Jujube growers prune every winter and leave the branches between the rows. Raking, carting and burning them takes days of hand labour and removes organic matter from a dry soil. Small orchards need a tractor-mounted pick-up shredder that gathers the prunings in one pass, lifts them off the ground, shreds them and leaves the chips behind as mulch.

One driver works it from the seat of a small orchard tractor. The ground is uneven and dusty, with clods and stones. Branches arrive singly and in heaps, and a heap must not wreck the machine. Farm workshops do the repairs, so worn parts must come off with ordinary tools. The machine stands outdoors between seasons. It is a middle-priced product: growers compare its price with hired labour, but a breakdown in the short pruning season costs them more than a small saving.

| Need | Target or limit |
|---|---|
| Yearly volume | 50 machines |
| Swath gathered in one pass | at least 1,200 mm |
| Prunings | 600 to 1,000 mm long, up to 30 mm thick |
| Working pace | 1 km/h |
| Chips | pass a 40 mm hole |
| Pick-up edge above level ground | at most 20 mm |
| Size in work | at most 1,900 mm wide, 1,800 mm long |
| Mass | at most 850 kg |
| Hitch | ISO 730 category 1: lower pins 22 mm, span 683 mm; top pin 19 mm; mast height 460 mm |
| Tractor PTO | ISO 500 type 1, six splines, 540 r/min, at most 710 N m |
| Tractor oil | 20 L/min, up to 160 bar, half-inch ISO 7241 A couplers |
| Guarding | ISO 4254-1; drive guards open only with a tool |

# The design

**Keeping stones away from the fast rotor**

The PTO gives 710 N m at 540 r/min, which is 40 kW. Most of that should go into shredding. The simplest layout is a flail rotor that works at ground level, but its tips would meet every stone at about 40 m/s. I separate the jobs instead: slow rollers lift the wood, and a fast rotor behind them shreds it.

Two upright brushes sweep the swath inward. A comb of 13 tines slides under the wood, and a toothed lower roller passes between the tines and lifts it. A second roller with star plates presses it down and feeds it to the rotor. With the second roller behind the first, 230 mm further back, the machine would grow from 1,611 to about 1,840 mm and break the length limit. So I stack them.

The lower roller turns at 116 r/min with two teeth at each station, or 3.9 teeth a second. At 1 km/h (0.28 m/s) a tooth comes by every 72 mm of travel. Its tips, 160 mm from the axis, move at only 1.9 m/s. Curved bands between the teeth strip the wood off and lead it to the hammers.

**Hammers, knives and floor**

Thirteen swinging hammers stand in three rows at 88 mm pitch. Their heads are 110 mm wide, so neighbouring paths overlap by 22 mm. They sweep 340 mm at 2,246 r/min, or 40 m/s at the tip. A hammer weighs about 1.15 kg with its mass centre 130 mm out, so it pulls 1.15 × 0.130 × 235² = 8.3 kN. Its M16 bolt has two shear planes of 201 mm², which gives 21 MPa.

Wood fed at 1.9 m/s advances about 52 mm per rotor turn, too coarse for the chip limit. The hammers therefore carry it over the top, past two counter-knives and round a floor with 179 holes of 30 mm. The hammers clear the floor by 16 mm, both knives by 7 mm, and the upper knife's stop and the roller's teeth by 5 mm. Chips then leave through a sieve with 60 mm slots round its rear bend.

I cast the hammers in 42CrMo4, because the wide head on a narrow neck would waste bar, and 650 a year justify a wax tool. Tines, knives, teeth and stars are laser-cut from 450 HB wear plate.

**One input, three speeds**

A bought 1:2.6 bevel gearbox turns the cross shaft at 1,404 r/min and 273 N m. Five XPA belts speed the rotor up from a 168 mm to a 105 mm pulley, and can slip if the rotor is blocked. I estimate that they carry 22 kW continuously and 40 kW through a heap. Gearbox and outer bearing slide together along the deck, 25 mm forward to tension the belts and 35 mm back to lay them on. A jack screw sets them, so I need no belt idler.

The rollers need a reduction of 12:1. One chain stage from a 13-tooth pinion would want 157 teeth, a wheel about 950 mm across. Two stages do it: 13 to 57 teeth, then 12 to 33. The intermediate wheel sits on the rotor's axis but runs on its own fixed carrier. Two 8 mm spring pins in the lower roller's hub shear at 2 × 21.4 kN × 41 mm = 1,750 N m, above the 1,480 N m that both rollers may need in a jam.

At that torque the second chain pulls 1,750 / 0.134 = 13 kN, against a breaking load of 60 kN. That pull must stay off the rotor's stub. The belts alone, at about twice their 3.2 kN working pull and 152 mm from the bearing's middle, already bend its 40 mm shaft to 157 MPa in a heap, and its fatigue strength at the bearing's seat is still to be worked out. The price is a single double-row bearing in the chain wheel, which takes a tilting moment of 13 kN × 44 mm = 570 N m at that moment and must be checked against its static rating.

The driven roller stubs are 42CrMo4. Counting only the 30 mm core between their two keyways, 1,750 N m gives 330 MPa of shear, below roughly 400 at yield. A pair of module 5 gears with 46 teeth reverses the upper roller, and their 230 mm centre distance sets the roller spacing.

**Brushes on oil**

The brushes stand over 400 mm ahead of the hood. A shaft or chain to them would cross the mouth or need more bevel boxes. The tractor has oil, so each brush gets a 160 cm³ orbital motor. In parallel they would share 20 L/min, and the freer brush would take the flow from the loaded one. In series both get all of it and turn at about 120 r/min.

Each motor has its own relief at 60 bar, about 130 N m. If one spike catches at its tip, it sees 130 / 0.175 = 743 N. Over 150 mm to the tube that bends the 12 mm rod to 657 MPa, while 42CrMo4 at 30 HRC yields near 750. The margin is thin, so that relief setting matters. The sum leaves out the weld at that very section, whose preheat and softened zone have to be settled and tested. Two motors at relief need 120 bar, below the valve's 140 and the tractor's 160.

The spikes are welded into their tube, so I bolt the tube to its spindle, flange to flange, and a bent brush comes off whole. Caught at the lowest spike, 448 mm below that joint, the 743 N tilt it with 333 N m. Two of its four M8 screws, 76 mm from the flange's far edge, then pull 2.2 kN each.

Three hoses join valve and motors. Clamps under the arms and on the deck's front keep them up out of the mouth. Two more run to the tractor's couplers, and their plugs park in holes in the deck.

**Frame and ground**

At 50 machines a year I avoid press tools. Laser-cut and folded plate is welded in a fixture: 12 mm S355 walls, an 8 mm S235 hood and deck, and a mast of 20 mm flats with 12 mm lugs. The housing seats are sized in line after welding. Each drum is located at the drive side, and its far bearing can float 4 mm either way, which absorbs weld errors. Sealed spherical bearings tolerate misalignment, and lip seals keep chamber dust from the drum bearings.

The wheels have three axle holes. They put the tines' underside 105, 57 or 10 mm above ground. In the lowest setting skids under the walls share the load, and the spikes clear level ground by about 4 mm, so on rough ground they will scrape. Arms that float have to be designed before release.

**Building and opening it**

The rotor goes in from behind and below, and the rollers through the mouth. Their flanged stubs then pass through the 92 mm wall bores and are pinned and screwed on. The rotor is balanced with its hammers hung. Floor and sieve follow, then gearbox and cross shaft, brushes, chains and belts, guards and wheels. In service, sieve and floor unbolt to lay the rotor open. Tines, knives and hammers unbolt singly. So do the stars, as welded ones would mean taking the upper roller out: each is two halves, held by six M10 screws to a ring on the tube. If one point takes all 1,750 N m in a jam, it sees 14 kN at its tip, or 241 MPa on a single screw's 58 mm²; class 8.8 yields at about 370 in shear. The teeth are rings welded round their tube, so a worn lower roller comes out to be rebuilt or replaced.

**Against the brief**

- Volume: met by processes without dedicated press tools. Price: not costed; it has yet to be set against hired labour.
- Swath: met, 1,692 mm over the spikes' sweep against 1,200.
- Prunings and 1 km/h: to be tested. The comb is level, so a lone branch on hard ground may be pushed along until more wood builds up; if so, the tines' tips must be bent down.
- Chips: met in cross-section for what leaves through the floor's 30 mm holes. Long slivers can pass end-on, so their length is to be tested, as is what the hammers throw forward.
- Pick-up edge: met, 10 mm of the 20 allowed, in the top axle hole.
- Size: met, 1,692 of 1,900 mm wide and 1,611 of 1,800 mm long with the wheels in their rearmost hole.
- Mass: met by estimate, about 760 of 850 kg; to be weighed.
- Hitch: pins (holes of 22.4 and 19.3 mm), span (683 mm) and mast height met. The mast feet are 82 mm high in front, which puts the top pin 460 mm above the middle lower hole; feet 10 mm taller would make it 470, and the top link's adjustment can't change that. The spikes reach 390 mm ahead of the lower pins, so clearance to each tractor's tyres is to be tested.
- PTO: met at the spline, missed in torque. Belts at 40 kW and rollers at their pins' limit would ask 710 + 1,750 / 12.1 × 2.6 = 1,086 N m, so the drive shaft needs a torque limiter set below 710. The belts limit continuous shredding to about 22 kW, and the 40 kW through a heap is to be tested.
- Oil: met, 120 of 160 bar with both motors at relief, on 20 L/min and half-inch ISO 7241 A plugs.
- One driver: met, with PTO and spool valve both worked from the seat.
- Ground: missed where it is uneven, as the spikes scrape until their arms float. Sealed bearings and O-ring chains meet the dust; what stones the teeth still lift into the rotor is to be tested.
- Storage outdoors: not shown. Chains, gears and PTO spline are bare or only blackened, so their rust protection has to be specified and tried.
- Repair with ordinary tools: met for tines, knives, hammers, stars, floor and sieve, and for the brushes, whose spiked tubes come off whole; missed for the roller teeth, which are welded. Teeth must become segments bolted to rings on the tube, and the bands narrower, as tooth and ring of 8 mm each would leave 2 mm a side for bolt heads in the 20 mm slots. How wide the slots may be before wood drops in, or the hammers throw more through them, has to be worked out and tested.
- Guarding: met for the drive guards, which are screwed shut, as the rotor coasts after the PTO stops. The mouth has no curtain, so thrown objects and reach through the openings are to be tested to ISO 4254-1. A curtain must hang across the mouth, a chute open only to the ground must cover the sieve's rear slots, and bars must keep people off brushes and rollers. Their reach has to be worked out within the 1,900 mm width, and the flow of wood and chips tested.

**Bare mouth, welded teeth**

The model that follows has no curtain, chute, bars, bolted teeth, floating arms or torque limiter yet. All of them hold up its release, and without curtain, chute and bars it must not run, as the driver sits just ahead of the mouth.

design.py (build123d, millimetres) builds the pieces and their assembly, and ends with product, the parts list, where each made piece names the folder of its shop programs. Its other words: bodies: what moves as one, the first standing still; joins: how the copies of a body hold; joints: a tree, each at 0 in the pose drawn; couples: gears, screws, belts and cables; cables: drawn only; order: each copy with the way it comes from, and how far; show: about six seconds of the product at work; stands: false if it is held, hung or bolted down; mounted: what a wall, door or bench holds; yearly: how many are made in a year; spec: the ratings, loads, sizes and flows of such a product; drives: what moves each axis. Part 1 of 4:

FILE: design.py
"""Tractor-mounted pick-up shredder for jujube prunings. It travels toward -x; the drive side is -y."""
import math
from collections import namedtuple

from build123d import *


def polar(r, angle, about=(0, 0)):
    return (about[0] + r * math.cos(math.radians(angle)), about[1] + r * math.sin(math.radians(angle)))


def heading(p, q):
    return math.degrees(math.atan2(q[1] - p[1], q[0] - p[0]))


def meet(p, a, q, b):
    """Where the line through p at angle a crosses the line through q at angle b."""
    return polar(math.dist(p, q) * math.sin(math.radians(b - heading(p, q))) / math.sin(math.radians(b - a)), a, p)


def spaced(count, pitch):
    return [(k - (count - 1) / 2) * pitch for k in range(count)]


def circle_of(count, pcd, start=0, about=(0, 0)):
    return [polar(pcd / 2, start + 360 * k / count, about) for k in range(count)]


# ---- Screws
CLEARANCE = {6: 6.6, 8: 9, 10: 11, 12: 13.5}
WASHER_12 = (13, 24, 2.5)  # ISO 7089
COUNTERSINK = {8: 17.9, 10: 22.4, 12: 26.9}  # ISO 10642
PITCHES = {6: 1, 8: 1.25, 10: 1.5, 12: 1.75, 16: 2, 20: 2.5, 20.955: 1.814}  # the last is G 1/2

# ---- Chains and belts. Side view: x to the rear and height, both from the rotor's axis.
# ISO 606 chains whose joints are greased for life behind O-rings, as they run without an oil bath; tooth is a sprocket's width
Chain = namedtuple("Chain", "pitch roller plate_h inside link_w plate_t pin_d pin_l tooth rows links")
FIRST = Chain(19.05, 12.07, 16.13, 11.68, 15.62, 1.8, 5.72, 25, 10, spaced(2, 19.46), 94)  # 12B-2
SECOND = Chain(25.4, 15.88, 21.08, 17.02, 25.45, 3.1, 8.28, 39, 15, [0], 50)  # 16B-1
PINION_TEETH, WHEEL_TEETH, HUB_TEETH, ROLLER_TEETH = 13, 57, 12, 33  # 1404 r/min x 13/57 x 12/33 = 116 r/min at the rollers
TOP_PULLEY, ROTOR_PULLEY = 168, 105  # datum diameters: 1404 r/min x 1.6 = 2246 r/min at the rotor
PULLEY_W = 78
GROOVES, GROOVE_PITCH, GROOVE_W, GROOVE_ABOVE, GROOVE_BELOW = 5, 15, 11, 2.75, 11  # ISO 4183, SPA
BELT_L, BELT_UP, BELT_DOWN = 1482, 2.5, 7.5  # XPA


def pitch_radius(chain, teeth):
    return chain.pitch / 2 / math.sin(math.pi / teeth)


def wraps_of(wheels):
    """Centre, radius, and the angles at which a belt or chain runs on and off each wheel, clockwise; a negative radius bends it backward."""
    off = [heading(p, q) + math.degrees(math.acos((r - next_r) / math.dist(p, q))) for (p, r), (q, next_r) in zip(wheels, wheels[1:] + wheels[:1])]
    return [(at, r, a, a - math.copysign(math.copysign(1, r) * (a - b) % 360, r)) for (at, r), a, b in zip(wheels, off[-1:] + off, off)]


def lay_chain(chain, wheels, turn=0):
    """Round wheels given as centre and teeth, the first with a pin at turn: the pins, each wheel's turn, and the pitches left over."""
    wraps, pins, turns = wraps_of([(at, pitch_radius(chain, teeth)) for at, teeth in wheels]), [], []
    s = first = (wraps[0][2] - turn) * wheels[0][1] / 360 % 1
    for (at, r, on, off), (to, next_r, next_on, _), (_, teeth) in zip(wraps, wraps[1:] + wraps[:1], wheels):
        turns.append(on - s * 360 / teeth + 180 * (teeth < 0))
        wrap, run = (on - off) * teeth / 360, math.dist(polar(r, off, at), polar(next_r, next_on, to)) / chain.pitch
        while s < wrap + run:
            pins.append(polar(r, on - s * 360 / teeth, at) if s < wrap else polar((s - wrap) * chain.pitch, off - 90, polar(r, off, at)))
            s += 1
        s -= wrap + run
    return pins[:chain.links], turns, chain.links - len(pins) + s - first


# ---- Axes
ROTOR_HEIGHT = 385
ROTOR = (0, 0)
CROSS_ANGLE, LOWER_ANGLE = 121.5, 201.5
FIRST_SPAN, SECOND_SPAN = 526, 335
CROSS = polar(FIRST_SPAN, CROSS_ANGLE)
LOWER = polar(SECOND_SPAN, LOWER_ANGLE)
GEAR_MODULE, GEAR_TEETH, GEAR_FACE, GEAR_BACKLASH = 5, 46, 30, 0.3  # reversing pair on the far side
UPPER = polar(GEAR_MODULE * GEAR_TEETH, 90, LOWER)
TYRE_D, TYRE_W = 300, 100
AXLE = (298, TYRE_D / 2 - ROTOR_HEIGHT)
AXLE_HOLES = [AXLE, (358, AXLE[1] + 48), (394, AXLE[1] + 95)]  # in the top hole it works and parks on its skids

# ---- Shell
WIDTH, WALL_T, HOOD_T, HOOD_BEND = 1200, 12, 8, 10
INNER, OUTER = WIDTH / 2, WIDTH / 2 + WALL_T
FRONT, SILL, BACK = -488, -280, 263
ROOF_TILT, REAR_LEAN, REAR_OFFSET = 5, 25, 190
ROOF_FRONT = (FRONT, 257)


def roof(s, up=0):
    return polar(up, 90 + ROOF_TILT, polar(s, ROOF_TILT, ROOF_FRONT))


def rear(s, out=0):
    return polar(s, 90 + REAR_LEAN, polar(REAR_OFFSET + out, REAR_LEAN))


RIDGE = meet(ROOF_FRONT, ROOF_TILT, rear(0), 90 + REAR_LEAN)
HOOD_PATH = [rear(-85), RIDGE, ROOF_FRONT]  # below it sieve and floor come off, and lay the rotor open
WALL_OUTLINE = [(FRONT, SILL), (BACK, SILL), meet((BACK, 0), 90, rear(0), 90 + REAR_LEAN), RIDGE, ROOF_FRONT]
SKID_L, SKID_W, SKID_T, SKID_BEVEL, SKID_LAND = 380, 60, 10, 25, 2  # a shoe under each wall

GEARBOX_L, GEARBOX_W, GEARBOX_UP, GEARBOX_DOWN, GEARBOX_BACK, GEARBOX_RATIO = 190, 180, 82, 92, 12, 2.6
GEARBOX_FOOT_W, GEARBOX_FOOT_T, SNOUT_D, SNOUT_END = 250, 14, 94, 150
GEARBOX_BOLTS = [(x, y) for x in (-80, 80) for y in (-108, 108)]
PTO_D, PTO_ROOT, PTO_SPLINE, PTO_FACE, PTO_L, PTO_GROOVE = 34.9, 28.9, 8.65, 108, 76, (38, 29.4, 6.8)  # ISO 500 type 1, six splines
CONE_HOLES, CONE_BASE, CONE_D, CONE_L, CONE_T = circle_of(4, 84, 45), 170, 200, 170, 3  # overlaps the drive shaft's guard by 50, ISO 4254-1
INPUT_BEARINGS, OUTPUT_BEARINGS, CROWN_R, GEARBOX_WALL, GEARBOX_SEAL = (74, -98), (76, 119), 68, 10, (40, 62, 7)
DECK_W, DECK_TILT, DECK_RIB_T, PAD_T = 888, 6, 8, 15
DECK_SEAT = polar(GEARBOX_BACK, -DECK_TILT, polar(GEARBOX_DOWN + PAD_T, -90 - DECK_TILT, CROSS))
DECK_FRONT = meet((FRONT, 0), 90, DECK_SEAT, -DECK_TILT)
DECK_HEEL = meet(polar(HOOD_T, -90 - DECK_TILT, DECK_SEAT), -DECK_TILT, ROOF_FRONT, ROOF_TILT)
DECK_TOE = meet((FRONT + HOOD_T, 0), 90, ROOF_FRONT, ROOF_TILT)
DECK_PATH = [polar(HOOD_T, 90 - DECK_TILT, DECK_HEEL), DECK_FRONT, (FRONT, DECK_TOE[1])]
# Gearbox and cross shaft slide along the deck: 25 forward takes up 31 of belt, and 35 back gives 40 of slack to lay the belts on
SLIDE_FORE, SLIDE_BACK = 25, 35
PAD_L, PAD_W, PAD_BAR = 270, 336, (210, 30, 15)
PAD_SCREWS = [(s, y) for y in (-148, 148) for s in (-80, 90)]
JACK_AT, JACK_BLOCK, JACK_UP, JACK_L, JACK_DIP = 144, (40, 34, 15), 19, 120, 9  # the jack screw dips below the slide's way, clear of the guard
SLIDE_TAIL = 108  # square to the jack screw; it keeps the wall's slot shut when the slide is right forward
SLIDE_OUTLINE, SLIDE_T = [(-125, -110), *[meet((0, v), 0, polar(SLIDE_TAIL, -JACK_DIP), 90 - JACK_DIP) for v in (-110, 20)], (45, 110), (-55, 110), (-125, -20)], 12
SLIDE_SCREWS = [(-70, -92), (30, -92), (0, 92)]


def on_slide(u, v=0):
    """A point u along the deck and v above the cross shaft."""
    return polar(v, 90 - DECK_TILT, polar(u, -DECK_TILT, CROSS))


# ---- Hitch: ISO 730 category 1
HITCH_SPAN, HITCH_GAP, HITCH_T = 683, 78, 12
HITCH_HOLE_D, TOP_HOLE_D = 22.4, 19.3  # opened up for the standard's pins of 22 and 19
HITCH_TOP, HITCH_REAR, HITCH_LEG_W, HITCH_SLANT = 415, -318, 58, 60
HITCH_REAR_R = 50
HITCH_HOLE, HITCH_PITCH, HITCH_TIP = (-679, 311), 41, 77
HITCH_PLATES = [s * (HITCH_SPAN / 2 + k) for s in (-1, 1) for k in (HITCH_GAP + HITCH_T / 2, -HITCH_T / 2)]
HITCH_BOX, HITCH_BOX_X = (120, 40, 6, 12), -542  # length, height, wall and corner of the section that ties each pair of plates under the mast
DECK_RIBS = [s * y for y in (DECK_W / 2 - DECK_RIB_T / 2, HITCH_SPAN / 2 - HITCH_T / 2, 75) for s in (-1, 1)]  # those under mast and gearbox
MAST_T = 20
MAST_LUG_T, MAST_LAP, MAST_GAP, MAST_FOOT = 12, 30, 52, (-590, HITCH_TOP)
MAST_KNEE, MAST_NECK, MAST_TOP, MAST_PIN = 82, 332, 383, (36, 354)  # the pin stands 460 above the middle lower hole
FOOT_W, KNEE_W, NECK_W, TOP_W = 214, 180, 94, 77
MAST_SIDE = HITCH_SPAN / 2 - HITCH_T / 2 + MAST_T / 2
MAST_RUN = (MAST_SIDE - MAST_GAP / 2 - MAST_LUG_T, MAST_NECK - MAST_KNEE)
MAST_SLOPE, MAST_SLANT = heading((0, 0), MAST_RUN), math.hypot(*MAST_RUN)
MAST_TIE_H, MAST_TIE_OFF, MAST_TIE_ANGLE = 32, 46, -38  # clear of the top link's eye

# ---- Comb, floor and sieve
STATIONS, TOOTH_PITCH = 12, 100
BEAM_X, BEAM_LEG, BEAM_T, RAMP_T = -150, 80, 8, 6
LOOP_L, LOOP_H, LOOP_T, LOOP_W, LOOP_CORNER = 180, 80, 8, 40, 12
TINE_TIP, TINE_T, TINE_TIP_W, TINE_BEVEL, TINE_LAND = -675, 10, 16, 20, 2
TINE_L, TINE_SCREWS = BEAM_X - 20 - TINE_TIP, (25, 115)
COMB_Z = SILL + TINE_T
LOOP_YS = [-INNER + 22, *spaced(STATIONS - 1, TOOTH_PITCH), INNER - 22]
RAMP_W = (BEAM_LEG - BEAM_T) * math.sqrt(2)
BOW_BOTTOM, BOW_REAR, BOW_BAR, BOW_T = 172, -128, 12, 12
SCREEN_W, HOLE_D, HOLE_PITCH, HOLE_ROW, HOLES_ACROSS = WIDTH - 4, 30, 44, 36, 26
# The floor ends so far round that what slides off it strikes the upper roller's tube
FLOOR_R, FLOOR_T, FLOOR_ARC, FLOOR_ROWS, FLOOR_ROWS_AT = 186, 6, (-134, -6), 7, -55
LAND = 10  # the straight end that the rolls leave
# A band between each two teeth strips the wood off them at 60 degrees or more, leads it to the hammers, and stops what they throw back
BAND_CENTRE, BAND_R, BAND_T, BAND_ARC, BAND_W, END_BAND_W = (LOWER[0] + 42, LOWER[1] - 60), 131, 5, (33, 109), 80, 38
STRIPPER_T, STRIPPER_THROAT, STRIPPER_NOSE, STRIPPER_HEEL = 10, 61, (80, 103), (178, -138, -130)


def rolled_path(centre, r, a0, a1):
    """The outer face of a strip that is rolled from one angle to the other."""
    return [polar(LAND, a0 - 90, polar(r, a0, centre)), polar(r / math.cos(math.radians(a1 - a0) / 2), (a0 + a1) / 2, centre), polar(LAND, a1 + 90, polar(r, a1, centre))]


FLOOR_PATH, BAND_PATH = rolled_path(ROTOR, FLOOR_R + FLOOR_T, *FLOOR_ARC), rolled_path(BAND_CENTRE, BAND_R + BAND_T, *BAND_ARC)
FLOOR_HOLE_ANGLES = [FLOOR_ROWS_AT + math.degrees(s / (FLOOR_R + FLOOR_T / 2)) for s in spaced(FLOOR_ROWS, HOLE_ROW)]
FLOOR_RIB_W, FLOOR_RIB_T, FLOOR_RIB_ARC = 34, 10, (-114, -16)
FLOOR_SHIM_T = (WIDTH - SCREEN_W) / 2  # picked to suit the frame as welded
FLOOR_SCREWS = [polar(FLOOR_R + FLOOR_T + 19, a) for a in (-105, -65, -25)]
SIEVE_T, SIEVE_BEND, SIEVE_CORNER, SIEVE_BACK = 6, 8, 12, 256
SIEVE_PATH = [(BEAM_X + 40, COMB_Z - SIEVE_T), (SIEVE_BACK, COMB_Z - SIEVE_T), meet((SIEVE_BACK, 0), 90, rear(0, SIEVE_T), 90 + REAR_LEAN), rear(20, SIEVE_T)]
SIEVE_BOTTOM_ROWS, SIEVE_BACK_ROW = [-30 + s for s in spaced(2, HOLE_ROW)], -123
CHUTE_W, CHUTE_YS, CHUTE_FROM, CHUTE_TO = 60, spaced(14, 84), 10, -150  # slots round the rear bend let the sized chips out behind
SIEVE_SCREW_X, SIEVE_SCREW_S, ROW_OF_SCREWS = BEAM_X + 56, 0, spaced(5, 270)
KNIFE_L, KNIFE_W, KNIFE_T, KNIFE_BEVEL, KNIFE_LAND, KNIFE_AT = WIDTH - 20, 30, 8, 45, 4, (-50, 50)  # counter-knives
KNIFE_STOP_W = 16  # welded behind each knife, so that its screws bear no blow

# ---- Rollers and rotor
DRUM_L, ROLLER_TUBE, ROLLER_WALL, ROTOR_TUBE, ROTOR_WALL = WIDTH - 10, 114.3, 8, 120, 11
TOOTH_HEIGHT, TOOTH_T, TOOTH_RING, TOOTH_BACK, TOOTH_TIP_W = 135, 8, 65, 64, 9
TOOTH_ROOT, TOOTH_NOTCH_R, TOOTH_NOTCHES = (-22, 68), 7, (24, 52)
TOOTH_TURNS = (0, -70, 35, -35, -70)  # repeats along the roller from the drive side
STAR_POINTS, STAR_TIP_R, STAR_ROOT_R, STAR_T, STAR_TURN = 6, 125, 68, 8, 104  # every other star is turned half a point: like teeth stand 200 apart
STAR_RING_R, STAR_HOLES = 96, circle_of(STAR_POINTS, 164)  # a screw at the root of each point
# Plates and plugs have room for the tolerance of tube as rolled; three nibs or a narrow land centre them, and are dressed to suit
PLATE_PLAY, NIB_W, NIB_PLAY, PLUG_D, PLUG_LAND = 2, 8, 0.1, 95, (97.9, 2)
HAMMERS, HAMMER_PITCH, HAMMER_ROWS, HAMMER_PIN_R = 13, 88, 3, 82
HAMMER_L, HAMMER_HEAD_W, HAMMER_NECK_W, HAMMER_T, HAMMER_TIP_T = 88, 110, 40, 22, 18
HAMMER_SHOULDER, HAMMER_HEAD, HAMMER_EYE, HAMMER_BORE = 38, 50, 36, 22.5
BUSH_D, BUSH_BORE, LUG_GAP, LUG_T, LUG_R, LUG_FOOT, LUG_HOLE = 22, 16.5, 42, 10, 19, 52, 16.5
BUSH_L = LUG_GAP - 0.3  # goes in between the painted lugs, which the bolt then draws onto it
WEIGHT_R, WEIGHT_ARC, WEIGHT_T, WEIGHT_Y, WEIGHT_SKEW = 114, 110, 20, 570, 28  # balance the thirteenth hammer
# Two trim weights at each end cancel while they stand opposite. On the balancing machine they are turned until the rotor, with its hammers,
# meets ISO 21940 G 6.3 (2 kg mm), and then welded; a pair corrects up to 30 kg mm
TRIM_R, TRIM_ARC, TRIM_T, TRIM_Y = 100, 60, 10, 589.5
HAMMER_BOLT_L, HAMMER_BOLT_PLAIN = 85, 60  # lugs and bush bear on the plain shank

# ---- Bearings and shafts; sizes along a shaft are measured outward from the middle of the machine
SHAFT_D, SHAFT_PLAY, SHOULDER_D, SEAL_SEAT_D = 40, 0.05, 48, 50
SEAT_D = 40.02  # bearing seats, ground to m5
SHOULDER_R = 1  # fillet at the foot of a bearing seat
SPHERICAL, DOUBLE_ROW, HUB_BEARING_SIZE, TAPER = (40, 80, 28), (40, 80, 30.2), (55, 100, 33.3), (40, 80, 20)  # 22208 sealed, 3208, 3211, 30208
SEAL, CARRIER_SEAL = (50, 72, 8), (50, 80, 8)
KEY_W, KEY_H, KEY_DEPTH, KEY_TOP, KEY_L, LONG_KEY_L = 12, 8, 5, 23.3, 40, 70  # DIN 6885; the long ones stand in opposed pairs
CLIP_SLOT, WHEEL_CLIP_SLOT, SHAFT_CLIP_SLOT, HUB_CLIP_SLOT = 2.65, 3.15, 1.85, 2.15  # DIN 472 and DIN 471
PLUG_T, PILOT_D, PILOT_L, STUB_FLANGE_D, STUB_FLANGE_T, STUB_SCREWS = 22, 30, 8, 78, 12, 6
STUB_HOLES, STUB_PINS, STUB_PIN = circle_of(STUB_SCREWS, 64, 30), circle_of(3, 64), (8, 24)  # three spring pins, ISO 8752, carry 2050 N m
PLUG_FACE = 553
HOUSING_SEAT, NOSE_D, ROLLER_FLANGE, ROTOR_FLANGE, CARRIER_FLANGE, FLANGE_T, CARRIER_T, BOSS_H, CAP_T = 92, 91.5, 124, 140, 146, 10, 12, 14, 18
ROLLER_HOLES, ROTOR_HOLES = circle_of(4, 108), circle_of(4, 118, 45)
SPHERICAL_END, FLOAT = OUTER + 6, 4  # each drum is held on the drive side; its far bearing floats this much either way in the welded frame
SECOND_PLANE, FIRST_PLANE, PULLEY_START = 648, 692, 717
PULLEY_END, PULLEY_RECESS = PULLEY_START + PULLEY_W, 6
SPACER_L, KEYED_HUB_L, WASHER_T, END_WASHER_D = 8, 78, 10, 63
LOWER_END, GEAR_END = [SPHERICAL_END + play + SPACER_L + KEYED_HUB_L for play in (0, FLOAT)]
HUB_D, HUB_FLANGE, HUB_SCREWS, HUB_BEARING, HUB_NECK = 118, 166, 6, 675, 72
HUB_HOLES, HUB_SPIGOT = circle_of(HUB_SCREWS, 144), HUB_D - 0.25
CARRIER_D, CARRIER_BORE, LONG_SPACER_D = 60, 47, 45
NECK_D, SHEAR_SEAT, SHEAR_FLANGE, SHEAR_FLANGE_T, SHEAR_BOSS = 58, 60, 100, 10, 68
SHEAR_HOLES, SHEAR_PIN = circle_of(2, 82, 90), (8, 20)  # two spring pins shear at 1750 N m, over the 1480 of both rollers; new ones are driven in from outside
SPROCKET_HOLES, SPROCKET_HOLE_D = circle_of(4, 190, 45), 9  # hold the blank while its teeth are cut
TUBE_D, TUBE_WALL, SLEEVE_D, SLEEVE_L = 108, 6, 84, 100
CROSS_START, SHAFT_TUBE_L, SET_SCREW_AT = SNOUT_END + 2 + SLEEVE_L / 2, INNER - GEARBOX_W / 2 - 2, 30
END_THREAD = 24
# Each chain's idler stands on an arm that is clamped to the wall through an arc slot, and takes up more than two links' length
IDLER_PIVOTS, IDLER_ARM_R, IDLER_ARM_W, IDLER_ARM_T, IDLER_LOCK_R, IDLER_SWING = [(-22, 212), (-128, -238)], 140, 66, 15, 40, 20
IDLER_LOCKS = (142, 70)  # the middle of each arm's swing
IDLER_PLANES, IDLER_TEETH, IDLER_BEARINGS, IDLER_SCREWS = (FIRST_PLANE, SECOND_PLANE), (15, 12), (24, 12), (90, 40)
IDLER_BORE, IDLER_RING, IDLER_RACE, IDLER_HUB, IDLER_POST_D = 16, 24, 40, 50, 30

# ---- Guards: the near wall is the drive guard's back, and a clear lid shows the drive
LID_T, GUARD_T, GUARD_BEND, GUARD_END = 8, 3, 3, PULLEY_END + 14
GUARD_KINK, GUARD_RISE, GUARD_FALL, GUARD_CROWN_R, GUARD_UNDER = (FRONT, 310), 69, 132, 155, 30
GUARD_CORNER = meet(polar(REAR_OFFSET, GUARD_UNDER - 90), GUARD_UNDER, rear(0), 90 + REAR_LEAN)
GUARD_HEEL = meet((0, SILL), 0, GUARD_CORNER, GUARD_UNDER)
GUARD_APEX = meet(GUARD_KINK, GUARD_RISE, RIDGE, GUARD_FALL)
GUARD_OUTLINE = [(FRONT, SILL), GUARD_HEEL, GUARD_CORNER, RIDGE, GUARD_APEX, GUARD_KINK]
HOOP_PATH = [GUARD_CORNER, RIDGE, GUARD_APEX, GUARD_KINK, (FRONT, SILL)]
TRAY_PATH = [(FRONT + GUARD_T, SILL), GUARD_HEEL, polar(-GUARD_T - 0.2, GUARD_UNDER, GUARD_CORNER)]
GUARD_W = GUARD_END - OUTER
TAB_W, TAB_L, TAB_T, TAB_HOLE = 24, 24, 6, 14
ARM_NOTCH = (165, 18, 30)  # length in the wall, height, depth in the hoop
GEAR_GUARD_R, GEAR_GUARD_T, GEAR_GUARD_W = 128, 2, GEAR_END - OUTER + 20
GEAR_START, NIPPLE_DOWN = 10, 20  # a grease nipple stands beside each gear's teeth


def on_rim(edge, s):
    """A tab's root on the inside of the guard, s along that edge of its outline, and the way it points."""
    a = heading(GUARD_OUTLINE[edge], GUARD_OUTLINE[(edge + 1) % len(GUARD_OUTLINE)])
    return polar(GUARD_T, a + 90, polar(s, a, GUARD_OUTLINE[edge])), a + 90


GUARD_FEET = [on_rim(0, 70), on_rim(0, 270), on_rim(1, 383), on_rim(2, 335), on_rim(3, 50), on_rim(4, 415), on_rim(5, 110), on_rim(5, 340)]
LID_TABS = [on_rim(0, 330), on_rim(2, 45), on_rim(2, 385), on_rim(3, 290), on_rim(4, 290), on_rim(5, 250), on_rim(5, 545)]
GEAR_GUARD_FEET = [(polar(GEAR_GUARD_R + GEAR_GUARD_T, a, (LOWER[0], z)), a) for a in (0, 180) for z in (LOWER[1] + 30, UPPER[1] - 30)]

# ---- Brushes
BRUSH_AHEAD, BRUSH_Y, ARM_SPLAY = 421, 671, 12
ARM_L, ARM_W, ARM_T, ARM_SCREWS = 710, 100, 15, (465, 570, 675)
COVER_D, COVER_H, COVER_T, COVER_EDGE, COVER_VENT_D, COVER_VENTS = 158, 160, 2, 8, 12, (133, 110)
BRUSH_TUBE_D, BRUSH_TUBE_WALL, BRUSH_TOP, BRUSH_BOTTOM = 50, 6, -64, -519
BRUSH_FLANGE_D, BRUSH_FLANGE_T, BRUSH_SCREWS = 96, 10, circle_of(4, 78, 45)  # one flange on the tube and one on the spindle
TIERS, TIER_PITCH, TOP_TIER, SPIKES, SPIKE_D, SPIKE_TIP_R, SPIKE_ROOT_R = 7, 53, -184, 8, 12, 175, 18  # a spike bears 148 N m of the brush's torque
BRUSH_TURNS = (-6, 0)
BRUSH_FOOT_T = 6  # closes the tube's lower end
BRUSH_HUB_H, BRUSH_BOSS_D, BRUSH_BEARING, BRUSH_HOLES, HEAD_SEAT = 18, 92, -26, circle_of(4, 124, 45), (15, 9)
MOTOR_PILOT, MOTOR_HOLES, MOTOR_SHAFT, MOTOR_L, MOTOR_D = 82.55, circle_of(2, 106.4, 90), 25, 138, 86  # SAE A two-bolt flange
MOTOR_PILOT_L, PILOT_RECESS, MOTOR_KEY_W, MOTOR_KEY_TOP = 6.35, 7, 8, 15.8
COVER_BEND, COVER_SCREW_Z, COVER_SCREWS, COVER_TAP = 3, BRUSH_HUB_H / 2, (90, 270), 12
COVER_TAPS = [a + s * ARM_SPLAY for a in COVER_SCREWS for s in (-1, 1)]  # a pair for either arm, so that both covers' vents look straight ahead
PORT_X, PORT_Y, PORT_Z, PIPE_X, PIPE_D, PIPE_HOLE, UNION_AF = 47, 21, 48, 60, 12, 13, 22  # G 1/2 ports and 12L unions, ISO 8434-1
HOSE_D, HOSE_Z, ELBOW_L, CLAMP_AT, CLAMP_Y = 17, -28, 45, 210, 14.5
DECK_CLAMP_Z, DECK_CLAMP_YS = 300, spaced(3, (HITCH_SPAN + HITCH_GAP) / 2)  # on the deck's front, they keep the hoses up out of the mouth
VALVE_W, VALVE_L, VALVE_T, VALVE_PORT, VALVE_PORT_Y = 100, 56, 42, 58, 22
VALVE_AT, VALVE_HOLES = (-125, 228), spaced(2, 80)  # along the deck and across it
PLUG_PARKS, PLUG_PARK_D = [(-175, -215), (-175, -275)], 21  # holes in the deck that keep the hoses' plugs clean

# ---- Wheels
AXLE_PLATE_T, AXLE_LAP, AXLE_D, AXLE_COLLAR, WHEEL_HUB, WHEEL_MID, HUB_CAP_D = 15, 170, 25, 17, 80, 43, 45
AXLE_NECK, AXLE_NECK_L, AXLE_FLATS, AXLE_PLAY = 28, 8, 21, 0.5  # the flats hold the axle while its nut is turned

# ---- Where the chains, their wheels and the idlers stand
CROSS_TURN = 90
BELT_WRAPS = wraps_of([(CROSS, TOP_PULLEY / 2), (ROTOR, ROTOR_PULLEY / 2)])


def chain_wheels(k, angle):
    """The wheels of the first or second chain with its idler's arm at that angle; the idler presses on the slack run from outside."""
    driver, driven = [((CROSS, PINION_TEETH), (ROTOR, WHEEL_TEETH)), ((ROTOR, HUB_TEETH), (LOWER, ROLLER_TEETH))][k]
    return [driver, (polar(IDLER_ARM_R, angle, IDLER_PIVOTS[k]), -IDLER_TEETH[k]), driven]


def idler_angle(k):
    """Where the arm draws its chain taut."""
    angle = IDLER_LOCKS[k]
    for _ in range(60):
        angle += 4 * lay_chain(CHAINS[k], chain_wheels(k, angle))[2]
    return angle


CHAINS = (FIRST, SECOND)
IDLER_ANGLES = [idler_angle(k) for k in (0, 1)]
IDLERS = [polar(IDLER_ARM_R, a, at) for a, at in zip(IDLER_ANGLES, IDLER_PIVOTS)]
IDLER_ARM_SCREWS = [p for at, a in zip(IDLER_PIVOTS, IDLER_LOCKS) for p in (at, polar(IDLER_LOCK_R, a, at))]
FIRST_PINS, (_, FIRST_IDLER_TURN, WHEEL_TURN), _ = lay_chain(FIRST, chain_wheels(0, IDLER_ANGLES[0]), CROSS_TURN)
SECOND_PINS, (_, SECOND_IDLER_TURN, LOWER_TURN), _ = lay_chain(SECOND, chain_wheels(1, IDLER_ANGLES[1]), WHEEL_TURN)


def side(y, at=(0, 0), turn=0):
    """Places a piece that is drawn in the side view, with its z toward the drive side."""
    return Pos(at[0], y, ROTOR_HEIGHT + at[1]) * Rot(90, 0, 0) * Rot(0, 0, turn)


def outward(s, d, at=(0, 0), turn=0):
    """The same with z pointing out of the machine, d from its middle: s is -1 on the drive side and 1 on the far side."""
    return side(s * d, at, turn) * Rot(90 + 90 * s, 0, 0)


def facing(at, y, angle):
    """Places a piece with its z at that angle in the side view, and its y across the machine."""
    return Pos(at[0], y, ROTOR_HEIGHT + at[1]) * Rot(0, 90 - angle, 0)


def brush_place(s):
    return facing(roof(-BRUSH_AHEAD, ARM_T), s * BRUSH_Y, 90 + ROOF_TILT) * Rot(0, 0, -s * ARM_SPLAY)


def drill_plane(at, angle):
    """In a piece drawn in the side view: a face at that point which looks toward the angle; x runs across the machine."""
    return Plane(origin=(*at, 0), x_dir=(0, 0, 1), z_dir=(*polar(1, angle), 0))


def on_deck(s, y):
    """The deck's top face, s behind the gearbox's seat; in a piece drawn in the side view."""
    return drill_plane(polar(s, -DECK_TILT, DECK_SEAT), 90 - DECK_TILT) * Pos(-y, 0)


def tab_holes(tabs):
    return [polar(TAB_HOLE, a, at) for at, a in tabs]


def hole_row(k):
    return spaced(HOLES_ACROSS - k % 2, HOLE_PITCH)


ROOF_SCREWS = [(polar(x, ARM_SPLAY)[0] - BRUSH_AHEAD, s * (BRUSH_Y - polar(x, ARM_SPLAY)[1])) for s in (-1, 1) for x in ARM_SCREWS]
ROLLER_SCREWS = [(axis[0] + x, axis[1] + z) for axis in (LOWER, UPPER) for x, z in ROLLER_HOLES]
VALVE_SCREWS = [(VALVE_AT[0], VALVE_AT[1] + y) for y in VALVE_HOLES]
DECK_TAPS = [on_deck(*p) for p in VALVE_SCREWS] + [drill_plane((FRONT, DECK_CLAMP_Z), 180) * Pos(y, 0) for y in DECK_CLAMP_YS]


# ---- Sections that several pieces use
UP, DOWN = (Align.CENTER, Align.CENTER, Align.MIN), (Align.CENTER, Align.CENTER, Align.MAX)


def bends_of(path, t, radii):
    """For each corner of a bent strip whose metal lies left of the path: start, centre and end on the path's face, and the angle, left turns positive."""
    out = []
    for before, corner, after, r in zip(path, path[1:], path[2:], radii):
        a, b = heading(before, corner), heading(corner, after)
        turn = (b - a + 180) % 360 - 180
        face_r = r + t if turn > 0 else r
        back = face_r * math.tan(math.radians(abs(turn) / 2))
        start = polar(-back, a, corner)
        out.append((start, polar(math.copysign(face_r, turn), a + 90, start), polar(back, b, corner), turn))
    return out


def strip_section(path, t, radii):
    with BuildSketch() as section:
        with BuildLine():
            ends = []
            for lift in (0, t):
                a = heading(*path[:2])
                first = at = polar(lift, a + 90, path[0])
                for start, centre, end, turn in bends_of(path, t, radii):
                    r = math.dist(start, centre) - math.copysign(lift, turn)
                    arc = [polar(r, heading(centre, start) + turn * k / 2, centre) for k in range(3)]
                    Line(at, arc[0])
                    ThreePointArc(*arc)
                    at, a = arc[2], a + turn
                ends.append((first, polar(lift, a + 90, path[-1])))
                Line(at, ends[-1][1])
            for p, q in zip(*ends):
                Line(p, q)
        make_face()
    return section.sketch


def rounded(corners, radii):
    """A polygon with a radius at each corner; 0 leaves it sharp."""
    with BuildSketch() as shape:
        Polygon(*corners, align=None)
        for corner, r in zip(corners, radii):
            if r:
                fillet(shape.vertices().sort_by_distance((*corner, 0))[0], r)
    return shape.sketch


def sector(r0, r1, a0, a1):
    with BuildSketch() as shape:
        with BuildLine():
            for r in (r0, r1):
                ThreePointArc(polar(r, a0), polar(r, (a0 + a1) / 2), polar(r, a1))
            for a in (a0, a1):
                Line(polar(r0, a), polar(r1, a))
        make_face()
    return shape.sketch


def half_section(corners):
    """Radius and z round a turned piece, from corners (diameter, z); a third number chamfers that corner."""
    plain, out = [(c[0] / 2, c[1]) for c in corners], []
    for k, (c, p) in enumerate(zip(corners, plain)):
        out += [polar(c[2], heading(p, plain[j % len(plain)]), p) for j in (k - 1, k + 1)] if len(c) > 2 else [p]
    return out


def turned(corners):
    with BuildSketch(Plane.XZ) as section:
        with BuildLine():
            Polyline(*half_section(corners), close=True)
        make_face()
    return section.sketch


def ring(bore, d, z0, z1, edge=0.5):
    return [(bore, z0, edge), (d, z0, edge), (d, z1, edge), (bore, z1, edge)]


def hub_keyway(w=KEY_W, top=KEY_TOP, count=1):
    with BuildSketch() as slot:
        with PolarLocations(0, count):
            Rectangle(top, w, align=(Align.MIN, Align.CENTER))
    return slot.sketch


def shaft_keyway(z, length):
    with BuildSketch(Plane(origin=(SHAFT_D / 2 - KEY_DEPTH, 0, z), x_dir=(0, 0, 1), z_dir=(1, 0, 0))) as slot:
        SlotOverall(length, KEY_W)
    return slot.sketch


def sprocket_tip(chain, teeth):
    return round(2 * pitch_radius(chain, teeth) + 0.66 * chain.roller)


def gap_points(chain, teeth):
    """One side of a tooth gap on +x to ISO 606: the seat's floor, the seat's end, and the middle and end of the flank."""
    seat, flank, p = 0.505 * chain.roller + 0.069 * chain.roller ** (1 / 3), 0.12 * chain.roller * (teeth + 2), pitch_radius(chain, teeth)
    a = 180 - (66 - 45 / teeth)
    end, centre = polar(seat, a, (p, 0)), polar(seat + flank, a, (p, 0))
    far, r = math.hypot(*centre), sprocket_tip(chain, teeth) / 2 + 0.5
    tip = polar(r, heading((0, 0), centre) - math.degrees(math.acos((far ** 2 + r ** 2 - flank ** 2) / (2 * far * r))))
    return (p - seat, 0), end, polar(flank, (heading(centre, end) + heading(centre, tip)) / 2, centre), tip


def sprocket_gaps(chain, teeth):
    floor, end, mid, tip = gap_points(chain, teeth)
    with BuildSketch() as gap:
        with BuildLine():
            ThreePointArc(end, floor, (end[0], -end[1]))
            for s in (-1, 1):
                ThreePointArc(*[(x, s * y) for x, y in (end, mid, tip)])
            Polyline(tip, (tip[0] + 2, 0), (tip[0], -tip[1]))
        make_face()
    with BuildSketch() as gaps:
        with PolarLocations(0, teeth):
            add(gap.sketch)
    return gaps.sketch


def tooth_row(chain, teeth, z):
    """The corners of one row of a sprocket's blank, narrowing toward the tips."""
    tip, half = sprocket_tip(chain, teeth), chain.tooth / 2
    return [(tip - 14, z - half), (tip, z - half + 2), (tip, z + half - 2), (tip - 14, z + half)]


# ---- Shell and hitch
def make_far_wall():
    with BuildPart() as wall:
        extrude(rounded(WALL_OUTLINE, (0, 10, 0, HOOD_BEND + HOOD_T, 0)), WALL_T)
        for d, places in ((HOUSING_SEAT, [LOWER, UPPER, ROTOR]), *FAR_WALL_TAPS.items()):
            with Locations(*places):
                Hole(d / 2)
    return wall.part


def make_near_wall():
    """It rises above the hood to carry the cross shaft; the brush arm passes through a notch."""
    with BuildPart() as wall:
        with BuildSketch():
            add(rounded([*WALL_OUTLINE[:4], GUARD_APEX, GUARD_KINK], (0, 10, 0, GUARD_BEND + GUARD_T, GUARD_CROWN_R + GUARD_T, GUARD_BEND + GUARD_T)))
            with Locations(roof(0, ARM_NOTCH[1] / 2)):
                RectangleRounded(2 * ARM_NOTCH[0], ARM_NOTCH[1], 4, rotation=ROOF_TILT, mode=Mode.SUBTRACT)
            with Locations(on_slide((SLIDE_BACK - SLIDE_FORE) / 2)):
                SlotCenterToCenter(SLIDE_FORE + SLIDE_BACK, HOUSING_SEAT + 4, rotation=-DECK_TILT, mode=Mode.SUBTRACT)
        extrude(amount=WALL_T)
        for d, places in ((HOUSING_SEAT, [LOWER, UPPER, ROTOR]), *NEAR_WALL_TAPS.items()):
            with Locations(*places):
                Hole(d / 2)
    return wall.part


FAR_WALL_TAPS = {6: tab_holes(GEAR_GUARD_FEET), 8: ROLLER_SCREWS, 10: ROTOR_HOLES + FLOOR_SCREWS}
NEAR_WALL_TAPS = {**FAR_WALL_TAPS, 6: tab_holes(GUARD_FEET), 12: [on_slide(*p) for p in SLIDE_SCREWS] + IDLER_ARM_SCREWS}


def make_skid():
    """z = 0 lies under the wall and the nose at x = 0. It is welded along its flush inner edge and at its ends, so no bead lies under the guard."""
    with BuildPart() as skid:
        with BuildSketch():
            Rectangle(SKID_L, SKID_W, align=(Align.MIN, Align.CENTER))
        extrude(amount=SKID_T)
        split(bisect_by=Plane(origin=(0, 0, SKID_LAND)).rotated((0, -SKID_BEVEL, 0)), keep=Keep.BOTTOM)
    return skid.part


def make_hood():
    with BuildPart() as hood:
        extrude(strip_section(HOOD_PATH, HOOD_T, [HOOD_BEND]), INNER, dir=(0, 0, 1), both=True)
        for s, y in ROOF_SCREWS:
            with Locations(drill_plane(roof(s), 90 + ROOF_TILT) * Pos(y, 0)):
                Hole(CLEARANCE[12] / 2, HOOD_T)
        for s, d in ((SIEVE_SCREW_S, 8), *[(s, CLEARANCE[8]) for s in KNIFE_AT]):
            with Locations(*[drill_plane(rear(s), REAR_LEAN) * Pos(y, 0) for y in ROW_OF_SCREWS]):
                Hole(d / 2, HOOD_T)
    return hood.part


def make_deck():
    with BuildPart() as deck:
        extrude(strip_section(DECK_PATH, HOOD_T, [HOOD_BEND]), DECK_W / 2, dir=(0, 0, 1), both=True)
        for d, places in ((CLEARANCE[12], PAD_SCREWS), (PLUG_PARK_D, PLUG_PARKS)):
            with Locations(*[on_deck(*p) for p in places]):
                Hole(d / 2, HOOD_T)
        with Locations(*DECK_TAPS):
            Hole(4, HOOD_T)
    return deck.part


def make_deck_rib():
    tail = DECK_HEEL[0] - 45
    with BuildPart() as rib:
        extrude(rounded([DECK_TOE, meet((tail, 0), 90, DECK_HEEL, ROOF_TILT), meet((tail, 0), 90, DECK_HEEL, -DECK_TILT), meet(DECK_TOE, 90, DECK_HEEL, -DECK_TILT)],
                        (0, 0, 0, HOOD_BEND + 1)), DECK_RIB_T)
    return rib.part


def slide_slots(screws):
    with BuildSketch() as slots:
        with Locations(*[(u + (SLIDE_FORE - SLIDE_BACK) / 2, v) for u, v in screws]):
            SlotCenterToCenter(SLIDE_FORE + SLIDE_BACK, CLEARANCE[12])
    return slots.sketch


def make_gearbox_pad():
    with BuildPart() as pad:
        with BuildSketch():
            RectangleRounded(PAD_L, PAD_W, 10)
            add(slide_slots(PAD_SCREWS), mode=Mode.SUBTRACT)
        extrude(amount=PAD_T)
        with Locations(*GEARBOX_BOLTS):
            Hole(6)
    return pad.part


PAD_BAR_AT = (PAD_SCREWS[0][0] + PAD_SCREWS[1][0]) / 2
PAD_BAR_HOLES = [(s - PAD_BAR_AT, 0) for s, _ in PAD_SCREWS[:2]]


def make_pad_bar():
    with BuildPart() as bar:
        Box(*PAD_BAR, align=UP)
        with Locations(*PAD_BAR_HOLES):
            Hole(6)
    return bar.part


def make_bearing_slide():
    with BuildPart() as slide:
        with BuildSketch():
            add(rounded(SLIDE_OUTLINE, [10] * len(SLIDE_OUTLINE)))
            add(slide_slots(SLIDE_SCREWS), mode=Mode.SUBTRACT)
        extrude(amount=SLIDE_T)
        for d, places in ((HOUSING_SEAT, [(0, 0)]), (10, ROTOR_HOLES)):
            with Locations(*places):
                Hole(d / 2)
    return slide.part


def make_jack_block():
    """It stands on the wall with its edge at y = 0, and is welded behind and at its ends, so no bead lies in the slide's way."""
    with BuildPart() as block:
        Box(*JACK_BLOCK, align=(Align.CENTER, Align.MIN, Align.MIN))
        with Locations((0, JACK_UP)):
            Hole(6)
    return block.part


def make_hitch_plate():
    fore, aft = [polar(s * HITCH_LEG_W / 2, HITCH_SLANT + 90, polar(-HITCH_TIP, HITCH_SLANT, HITCH_HOLE)) for s in (1, -1)]
    corners = [fore, aft, meet(aft, HITCH_SLANT, DECK_FRONT, -DECK_TILT), meet((HITCH_REAR, 0), 90, DECK_FRONT, -DECK_TILT), (HITCH_REAR, HITCH_TOP),
               meet(fore, HITCH_SLANT, (0, HITCH_TOP), 0)]
    with BuildPart() as plate:
        extrude(rounded(corners, (16, 16, 6, 0, HITCH_REAR_R, 20)), HITCH_T)
        with Locations(*[polar(s, HITCH_SLANT, HITCH_HOLE) for s in spaced(3, HITCH_PITCH)]):
            Hole(HITCH_HOLE_D / 2)
    return plate.part


def make_box_slice(length, height, wall, corner, width):
    with BuildPart() as box:
        with BuildSketch():
            RectangleRounded(length, height, corner)
            RectangleRounded(length - 2 * wall, height - 2 * wall, corner - wall, mode=Mode.SUBTRACT)
        extrude(amount=width / 2, both=True)
    return box.part


def make_hitch_box():
    return make_box_slice(*HITCH_BOX, HITCH_GAP)


def make_mast_foot():
    with BuildPart() as foot:
        with BuildSketch():
            Polygon((0, 0), (FOOT_W, -FOOT_W * math.tan(math.radians(ROOF_TILT))), (KNEE_W, MAST_KNEE), (0, MAST_KNEE), align=None)
        extrude(amount=MAST_T)
    return foot.part


def make_mast_cheek():
    """The drive side's cheek: x up its slant, y to the rear, z = 0 outside. Its bevelled ends sit on the foot and against the lug."""
    with BuildPart() as cheek:
        with BuildSketch():
            Polygon((0, 0), (MAST_SLANT, 0), (MAST_SLANT, NECK_W), (0, KNEE_W), align=None)
        extrude(amount=MAST_T)
        for x, angle in ((0, -MAST_SLOPE), (MAST_SLANT, 90 - MAST_SLOPE)):
            split(bisect_by=Plane(origin=(x, 0, 0)).rotated((0, angle, 0)), keep=Keep.BOTTOM)
    return cheek.part


def make_far_mast_cheek():
    with BuildPart() as cheek:
        add(make_mast_cheek())
        mirror(about=Plane.XZ, mode=Mode.REPLACE)
    return cheek.part


def make_mast_lug():
    low = MAST_NECK - MAST_LAP
    with BuildPart() as lug:
        with BuildSketch():
            Polygon((0, low), meet((0, low), 0, (TOP_W, MAST_TOP), heading((TOP_W, MAST_TOP), (NECK_W, MAST_NECK))), (TOP_W, MAST_TOP), (0, MAST_TOP), align=None)
        extrude(amount=MAST_LUG_T)
        with Locations(MAST_PIN):
            Hole(TOP_HOLE_D / 2)
    return lug.part


def make_mast_tie():
    with BuildPart() as tie:
        with BuildSketch():
            Rectangle(MAST_TIE_H, MAST_GAP)
        extrude(amount=MAST_LUG_T)
    return tie.part


def make_stripper_bow():
    under = lambda x: meet((x, 0), 90, roof(0, -HOOD_T), ROOF_TILT)
    fore, low = FRONT + 1, BOW_BOTTOM + BOW_BAR
    corners = [(fore, BOW_BOTTOM), (BOW_REAR, BOW_BOTTOM), under(BOW_REAR), under(BOW_REAR - BOW_BAR), (BOW_REAR - BOW_BAR, low), (fore + BOW_BAR, low),
               under(fore + BOW_BAR), under(fore)]
    with BuildPart() as bow:
        extrude(rounded(corners, (3, 3, 0, 0, 5, 5, 0, 0)), BOW_T)
    return bow.part


def make_axle_plate():
    top = AXLE_HOLES[2]
    corners = [(AXLE_LAP, SILL), (AXLE[0] + 50, SILL), (top[0] + 40, top[1] - 16), (top[0] + 13, top[1] + 26), (BACK - 8, top[1] + 14), (AXLE_LAP, -165)]
    with BuildPart() as plate:
        extrude(rounded(corners, (10, 30, 24, 24, 30, 10)), AXLE_PLATE_T)
        with BuildSketch(mode=Mode.PRIVATE) as eye:
            Circle((AXLE_NECK + AXLE_PLAY) / 2)
            Rectangle(2 * AXLE_NECK, AXLE_FLATS + AXLE_PLAY, mode=Mode.INTERSECT)
        with BuildSketch():
            with Locations(*AXLE_HOLES):
                add(eye.sketch)
        extrude(amount=AXLE_PLATE_T, mode=Mode.SUBTRACT)
    return plate.part


# ---- Comb, floor and sieve
def make_comb_beam():
    with BuildPart() as beam:
        with BuildSketch():
            Rectangle(BEAM_LEG, BEAM_T, align=Align.MIN)
            Rectangle(BEAM_T, BEAM_LEG, align=Align.MIN)
        extrude(amount=INNER, both=True)
        with Locations(*[drill_plane((SIEVE_SCREW_X - BEAM_X, 0), -90) * Pos(y, 0) for y in ROW_OF_SCREWS]):
            Hole(4, BEAM_T)
    return beam.part


def make_beam_ramp():
    with BuildPart() as ramp:
        Box(round(RAMP_W), RAMP_T, WIDTH, align=(Align.CENTER, Align.MIN, Align.CENTER))
    return ramp.part


LOOP_SCREWS = [TINE_TIP + TINE_L - s - (BEAM_X - LOOP_L / 2) for s in TINE_SCREWS]


def make_stripper_loop():
    with BuildPart() as loop:
        add(make_box_slice(LOOP_L, LOOP_H, LOOP_T, LOOP_CORNER, LOOP_W))
        with Locations(*[drill_plane((x, -LOOP_H / 2), -90) for x in LOOP_SCREWS]):
            Hole(CLEARANCE[10] / 2, LOOP_T)
    return loop.part


def make_stripper_plate():
    """Stands on a loop and bears a band; its heel leads over the floor's end."""
    (heel_r, heel, seat), (nose, crown) = STRIPPER_HEEL, STRIPPER_NOSE
    throat = [polar(STRIPPER_THROAT, a, LOWER) for a in (-45, 0, nose)]
    back = [polar(BAND_R, a, BAND_CENTRE) for a in (crown, 90, BAND_ARC[0])]
    tail = [polar(LAND + 0.5, BAND_ARC[0] - 90, polar(r, BAND_ARC[0], BAND_CENTRE)) for r in (BAND_R, BAND_R + BAND_T)]
    with BuildPart() as plate:
        with BuildSketch():
            with BuildLine():
                ThreePointArc(*throat)
                Line(throat[2], back[0])
                ThreePointArc(*back)
                Polyline(back[2], *tail, polar(heel_r, heel), *[polar(FLOOR_R + FLOOR_T + 2, a) for a in (heel, seat)], (BEAM_X, COMB_Z + LOOP_H),
                         (throat[0][0], COMB_Z + LOOP_H), throat[0])
            make_face()
        extrude(amount=STRIPPER_T, dir=(0, 0, 1))
    return plate.part


def make_stripper_band(width=BAND_W):
    with BuildPart() as band:
        extrude(strip_section(BAND_PATH, BAND_T, [BAND_R]), width / 2, dir=(0, 0, 1), both=True)
    return band.part


def make_end_band():
    return make_stripper_band(END_BAND_W)

def make_tine():
    heel = TINE_L - LOOP_L
    with BuildPart() as tine:
        with BuildSketch():
            Polygon((0, -TINE_TIP_W / 2), (heel, -LOOP_W / 2), (TINE_L, -LOOP_W / 2), (TINE_L, LOOP_W / 2), (heel, LOOP_W / 2), (0, TINE_TIP_W / 2), align=None)
        extrude(amount=TINE_T)
        split(bisect_by=Plane(origin=(0, 0, TINE_LAND)).rotated((0, -TINE_BEVEL, 0)), keep=Keep.BOTTOM)
        with Locations(*[Location((TINE_L - s, 0, 0), (180, 0, 0)) for s in TINE_SCREWS]):
            CounterSinkHole(CLEARANCE[10] / 2, COUNTERSINK[10] / 2, counter_sink_angle=90)
    return tine.part


def make_floor():
    with BuildPart() as floor:
        extrude(strip_section(FLOOR_PATH, FLOOR_T, [FLOOR_R]), SCREEN_W / 2, dir=(0, 0, 1), both=True)
        with Locations(*[drill_plane(polar(FLOOR_R + FLOOR_T / 2, a), a) * Pos(y, 0) for k, a in enumerate(FLOOR_HOLE_ANGLES) for y in hole_row(k)]):
            Cylinder(HOLE_D / 2, 3 * FLOOR_T, mode=Mode.SUBTRACT)
    return floor.part


def make_floor_rib(t=FLOOR_RIB_T):
    with BuildPart() as rib:
        extrude(sector(FLOOR_R + FLOOR_T, FLOOR_R + FLOOR_T + FLOOR_RIB_W, *FLOOR_RIB_ARC), t, dir=(0, 0, 1))
        with Locations(*FLOOR_SCREWS):
            Hole(CLEARANCE[10] / 2)
    return rib.part


def make_floor_shim():
    return make_floor_rib(FLOOR_SHIM_T)


SIEVE_HOLES = [(rear(KNIFE_AT[0], SIEVE_T), REAR_LEAN, 26, ROW_OF_SCREWS),  # round the lower counter-knife's screws
               *[((x, COMB_Z - SIEVE_T), -90, HOLE_D, hole_row(k)) for k, x in enumerate(SIEVE_BOTTOM_ROWS)],
               ((SIEVE_BACK, SIEVE_BACK_ROW), 0, HOLE_D, hole_row(0)),
               ((SIEVE_SCREW_X, COMB_Z - SIEVE_T), -90, 10, ROW_OF_SCREWS), (rear(SIEVE_SCREW_S, SIEVE_T), REAR_LEAN, 10, ROW_OF_SCREWS)]


def make_sieve():
    with BuildPart() as sieve:
        extrude(strip_section(SIEVE_PATH, SIEVE_T, [SIEVE_CORNER, SIEVE_BEND]), SCREEN_W / 2, dir=(0, 0, 1), both=True)
        for size in {d for _, _, d, _ in SIEVE_HOLES}:
            with Locations(*[drill_plane(at, a) * Pos(y, 0) for at, a, d, ys in SIEVE_HOLES if d == size for y in ys]):
                Hole(size / 2, SIEVE_T)
        with Locations(*[(CHUTE_FROM, CHUTE_TO, y) for y in CHUTE_YS]):
            Box(SIEVE_BACK, CHUTE_TO - SILL, CHUTE_W, align=(Align.MIN, Align.MAX, Align.CENTER), mode=Mode.SUBTRACT)
    return sieve.part


def make_counter_knife():
    """z = 0 faces the hammers; they meet the edge at -x."""
    with BuildPart() as knife:
        with BuildSketch():
            Rectangle(KNIFE_W, KNIFE_L)
        extrude(amount=KNIFE_T)
        split(bisect_by=Plane(origin=(-KNIFE_W / 2, 0, KNIFE_LAND)).rotated((0, -KNIFE_BEVEL, 0)), keep=Keep.BOTTOM)
        with Locations(*[(0, y) for y in ROW_OF_SCREWS]):
            Hole(4)
    return knife.part


def make_knife_stop():
    with BuildPart() as stop:
        Box(KNIFE_T, KNIFE_STOP_W, KNIFE_L)
    return stop.part


# ---- Rollers and rotor
def make_tube(d, bore, length):
    with BuildPart() as tube:
        with BuildSketch():
            Circle(d / 2)
            Circle(bore / 2, mode=Mode.SUBTRACT)
        extrude(amount=length)
    return tube.part


def make_roller_tube():
    return make_tube(ROLLER_TUBE, ROLLER_TUBE - 2 * ROLLER_WALL, DRUM_L)


def make_rotor_tube():
    return make_tube(ROTOR_TUBE, ROTOR_TUBE - 2 * ROTOR_WALL, DRUM_L)


def plate_bore():
    with BuildSketch() as bore:
        Circle((ROLLER_TUBE + PLATE_PLAY) / 2)
        with PolarLocations(ROLLER_TUBE / 2 + NIB_PLAY, 3):
            Rectangle(PLATE_PLAY, NIB_W, align=(Align.MIN, Align.CENTER), mode=Mode.SUBTRACT)
    return bore.sketch


def make_tooth_plate():
    """Two teeth; the notched edge leads."""
    foot = (-TOOTH_BACK, math.sqrt(TOOTH_RING ** 2 - TOOTH_BACK ** 2))
    tip = (TOOTH_TIP_W - TOOTH_BACK, foot[1] + TOOTH_HEIGHT)
    with BuildPart() as plate:
        with BuildSketch(mode=Mode.PRIVATE) as tooth:
            Polygon(foot, (0, 0), polar(TOOTH_RING, 88), TOOTH_ROOT, tip, (-TOOTH_BACK, tip[1]), align=None)
            with Locations(*[polar(s, heading(tip, TOOTH_ROOT), tip) for s in TOOTH_NOTCHES]):
                Circle(TOOTH_NOTCH_R, mode=Mode.SUBTRACT)
        with BuildSketch():
            Circle(TOOTH_RING)
            with PolarLocations(0, 2):
                add(tooth.sketch)
            add(plate_bore(), mode=Mode.SUBTRACT)
        extrude(amount=TOOTH_T)
    return plate.part


def star_outline():
    with BuildSketch() as outline:
        Polygon(*[polar(STAR_ROOT_R if k % 2 else STAR_TIP_R + 2, k * 180 / STAR_POINTS) for k in range(2 * STAR_POINTS)], align=None)
        fillet(outline.vertices(), 2)
    return outline.sketch


def make_star_ring():
    """It is welded to the tube on the side away from the star, so no bead lies under the halves."""
    with BuildPart() as plate:
        with BuildSketch():
            add(star_outline())
            Circle(STAR_RING_R, mode=Mode.INTERSECT)
            add(plate_bore(), mode=Mode.SUBTRACT)
        extrude(amount=STAR_T)
        with Locations(*STAR_HOLES):
            Hole(CLEARANCE[10] / 2)
    return plate.part


def make_star():
    """Half a star, parted in the gaps between its points."""
    gap = 180 / STAR_POINTS
    with BuildPart() as star:
        with BuildSketch():
            add(star_outline())
            Circle((ROLLER_TUBE + PLATE_PLAY) / 2, mode=Mode.SUBTRACT)
            add(sector(ROLLER_TUBE / 2, STAR_TIP_R + 5, gap + 179.5, gap + 360.5), mode=Mode.SUBTRACT)
        extrude(amount=STAR_T)
        with Locations(*STAR_HOLES[1:4]):
            Hole(CLEARANCE[10] / 2)
    return star.part


def make_hammer():
    """Swings about z and points along +x."""
    neck, head = HAMMER_NECK_W / 2, HAMMER_HEAD_W / 2
    with BuildPart() as hammer:
        with BuildSketch() as profile:
            Circle(HAMMER_EYE / 2)
            Polygon(*[(x, s * t / 2) for s in (-1, 1) for x, t in [(0, HAMMER_T), (HAMMER_HEAD, HAMMER_T), (HAMMER_L, HAMMER_TIP_T)][::-s]], align=None)
            fillet([v for v in profile.vertices() if 0 < v.X < HAMMER_EYE / 2], 6)
        extrude(amount=head, both=True)
        with BuildSketch(Plane.XZ) as face:
            Polygon(*[(x, s * z) for s in (-1, 1) for x, z in [(-HAMMER_EYE, neck), (HAMMER_SHOULDER, neck), (HAMMER_HEAD, head), (HAMMER_L, head)][::-s]], align=None)
            fillet([v for v in face.vertices() if abs(v.X - HAMMER_SHOULDER) < 1], 6)
        extrude(amount=HAMMER_EYE, both=True, mode=Mode.INTERSECT)
        Hole(HAMMER_BORE / 2)
    return hammer.part


def make_hammer_lug():
    foot = (math.sqrt((ROTOR_TUBE / 2) ** 2 - (LUG_FOOT / 2) ** 2) - HAMMER_PIN_R, LUG_FOOT / 2)
    touch = polar(LUG_R, heading((0, 0), foot) - math.degrees(math.acos(LUG_R / math.hypot(*foot))))
    with BuildPart() as lug:
        with BuildSketch():
            with BuildLine():
                for s in (-1, 1):
                    Line((foot[0], s * foot[1]), (touch[0], s * touch[1]))
                ThreePointArc(touch, (LUG_R, 0), (touch[0], -touch[1]))
                ThreePointArc(foot, (ROTOR_TUBE / 2 - HAMMER_PIN_R, 0), (foot[0], -foot[1]))
            make_face()
        extrude(amount=LUG_T, dir=(0, 0, 1))
        Hole(LUG_HOLE / 2)
    return lug.part


def make_balance_weight():
    with BuildPart() as weight:
        extrude(sector(ROTOR_TUBE / 2, WEIGHT_R, -WEIGHT_ARC / 2, WEIGHT_ARC / 2), WEIGHT_T, dir=(0, 0, 1))
    return weight.part


def make_trim_weight():
    with BuildPart() as weight:
        extrude(sector(ROTOR_TUBE / 2, TRIM_R, -TRIM_ARC / 2, TRIM_ARC / 2), TRIM_T, dir=(0, 0, 1))
    return weight.part


# ---- Turned pieces, as corners of their half sections
def make_turned(corners, holes=()):
    """holes: diameter and places of each pattern that goes right through along the axis."""
    with BuildPart() as piece:
        revolve(turned(corners), Axis.Z)
        for d, places in holes:
            with Locations(*places):
                Hole(d / 2)
    return piece.part


HAMMER_BUSH = ring(BUSH_BORE, BUSH_D, 0, BUSH_L, 0.3)
PLUG_PAD = STUB_FLANGE_D + 2  # stands clear of the weld
PLUG_BEVEL = 10  # depth of the weld's groove against the tube; it is filled, and a fillet laid over it
DRUM_PLUG = [(PILOT_D, -PLUG_T, 1), (PLUG_LAND[0], -PLUG_T, 0.5), (PLUG_LAND[0], PLUG_LAND[1] - PLUG_T), (PLUG_D, PLUG_LAND[1] - PLUG_T), (PLUG_D, -1 - PLUG_BEVEL),
             (PLUG_PAD, -1), (PLUG_PAD, 0), (PILOT_D, 0, 1)]
SPHERICAL_START = SPHERICAL_END - SPHERICAL[2]
SEAL_START = SPHERICAL_START - 3 - SEAL[2]
CARRIER_START = SEAL_START - 2


def bore_groove(bore, d, z, slot):
    """For a circlip, from z on; a negative slot runs the other way."""
    return [(bore, z), (d, z), (d, z + slot), (bore, z + slot)]


def housing_spigot(start, flange):
    return [(NOSE_D, start - OUTER, 1), (NOSE_D, -WALL_T - 1), (HOUSING_SEAT - 0.05, -WALL_T), (HOUSING_SEAT - 0.05, 0), (flange, 0, 0.5)]


def housing(flange):
    """z = 0 lies on the wall; a lip seal faces the chamber."""
    floor = SPHERICAL_START - OUTER
    return [(SEAL[1], SEAL_START - OUTER, 0.7), *housing_spigot(SEAL_START, flange), (flange, FLANGE_T, 1), (HOUSING_SEAT, FLANGE_T), (HOUSING_SEAT, BOSS_H, 1),
            (SPHERICAL[1], BOSS_H, 1), *bore_groove(SPHERICAL[1], 83.5, SPHERICAL_END - OUTER + CLIP_SLOT, -CLIP_SLOT), (SPHERICAL[1], floor), (66, floor),
            (66, floor - 3), (SEAL[1], floor - 3)]


ROLLER_HOUSING, ROTOR_HOUSING = housing(ROLLER_FLANGE), housing(ROTOR_FLANGE)
HUB_BEARING_END = HUB_BEARING + HUB_BEARING_SIZE[2]
CARRIER_SEAT, CARRIER_END = HUB_BEARING_SIZE[0] - 0.02, 713.5 - OUTER
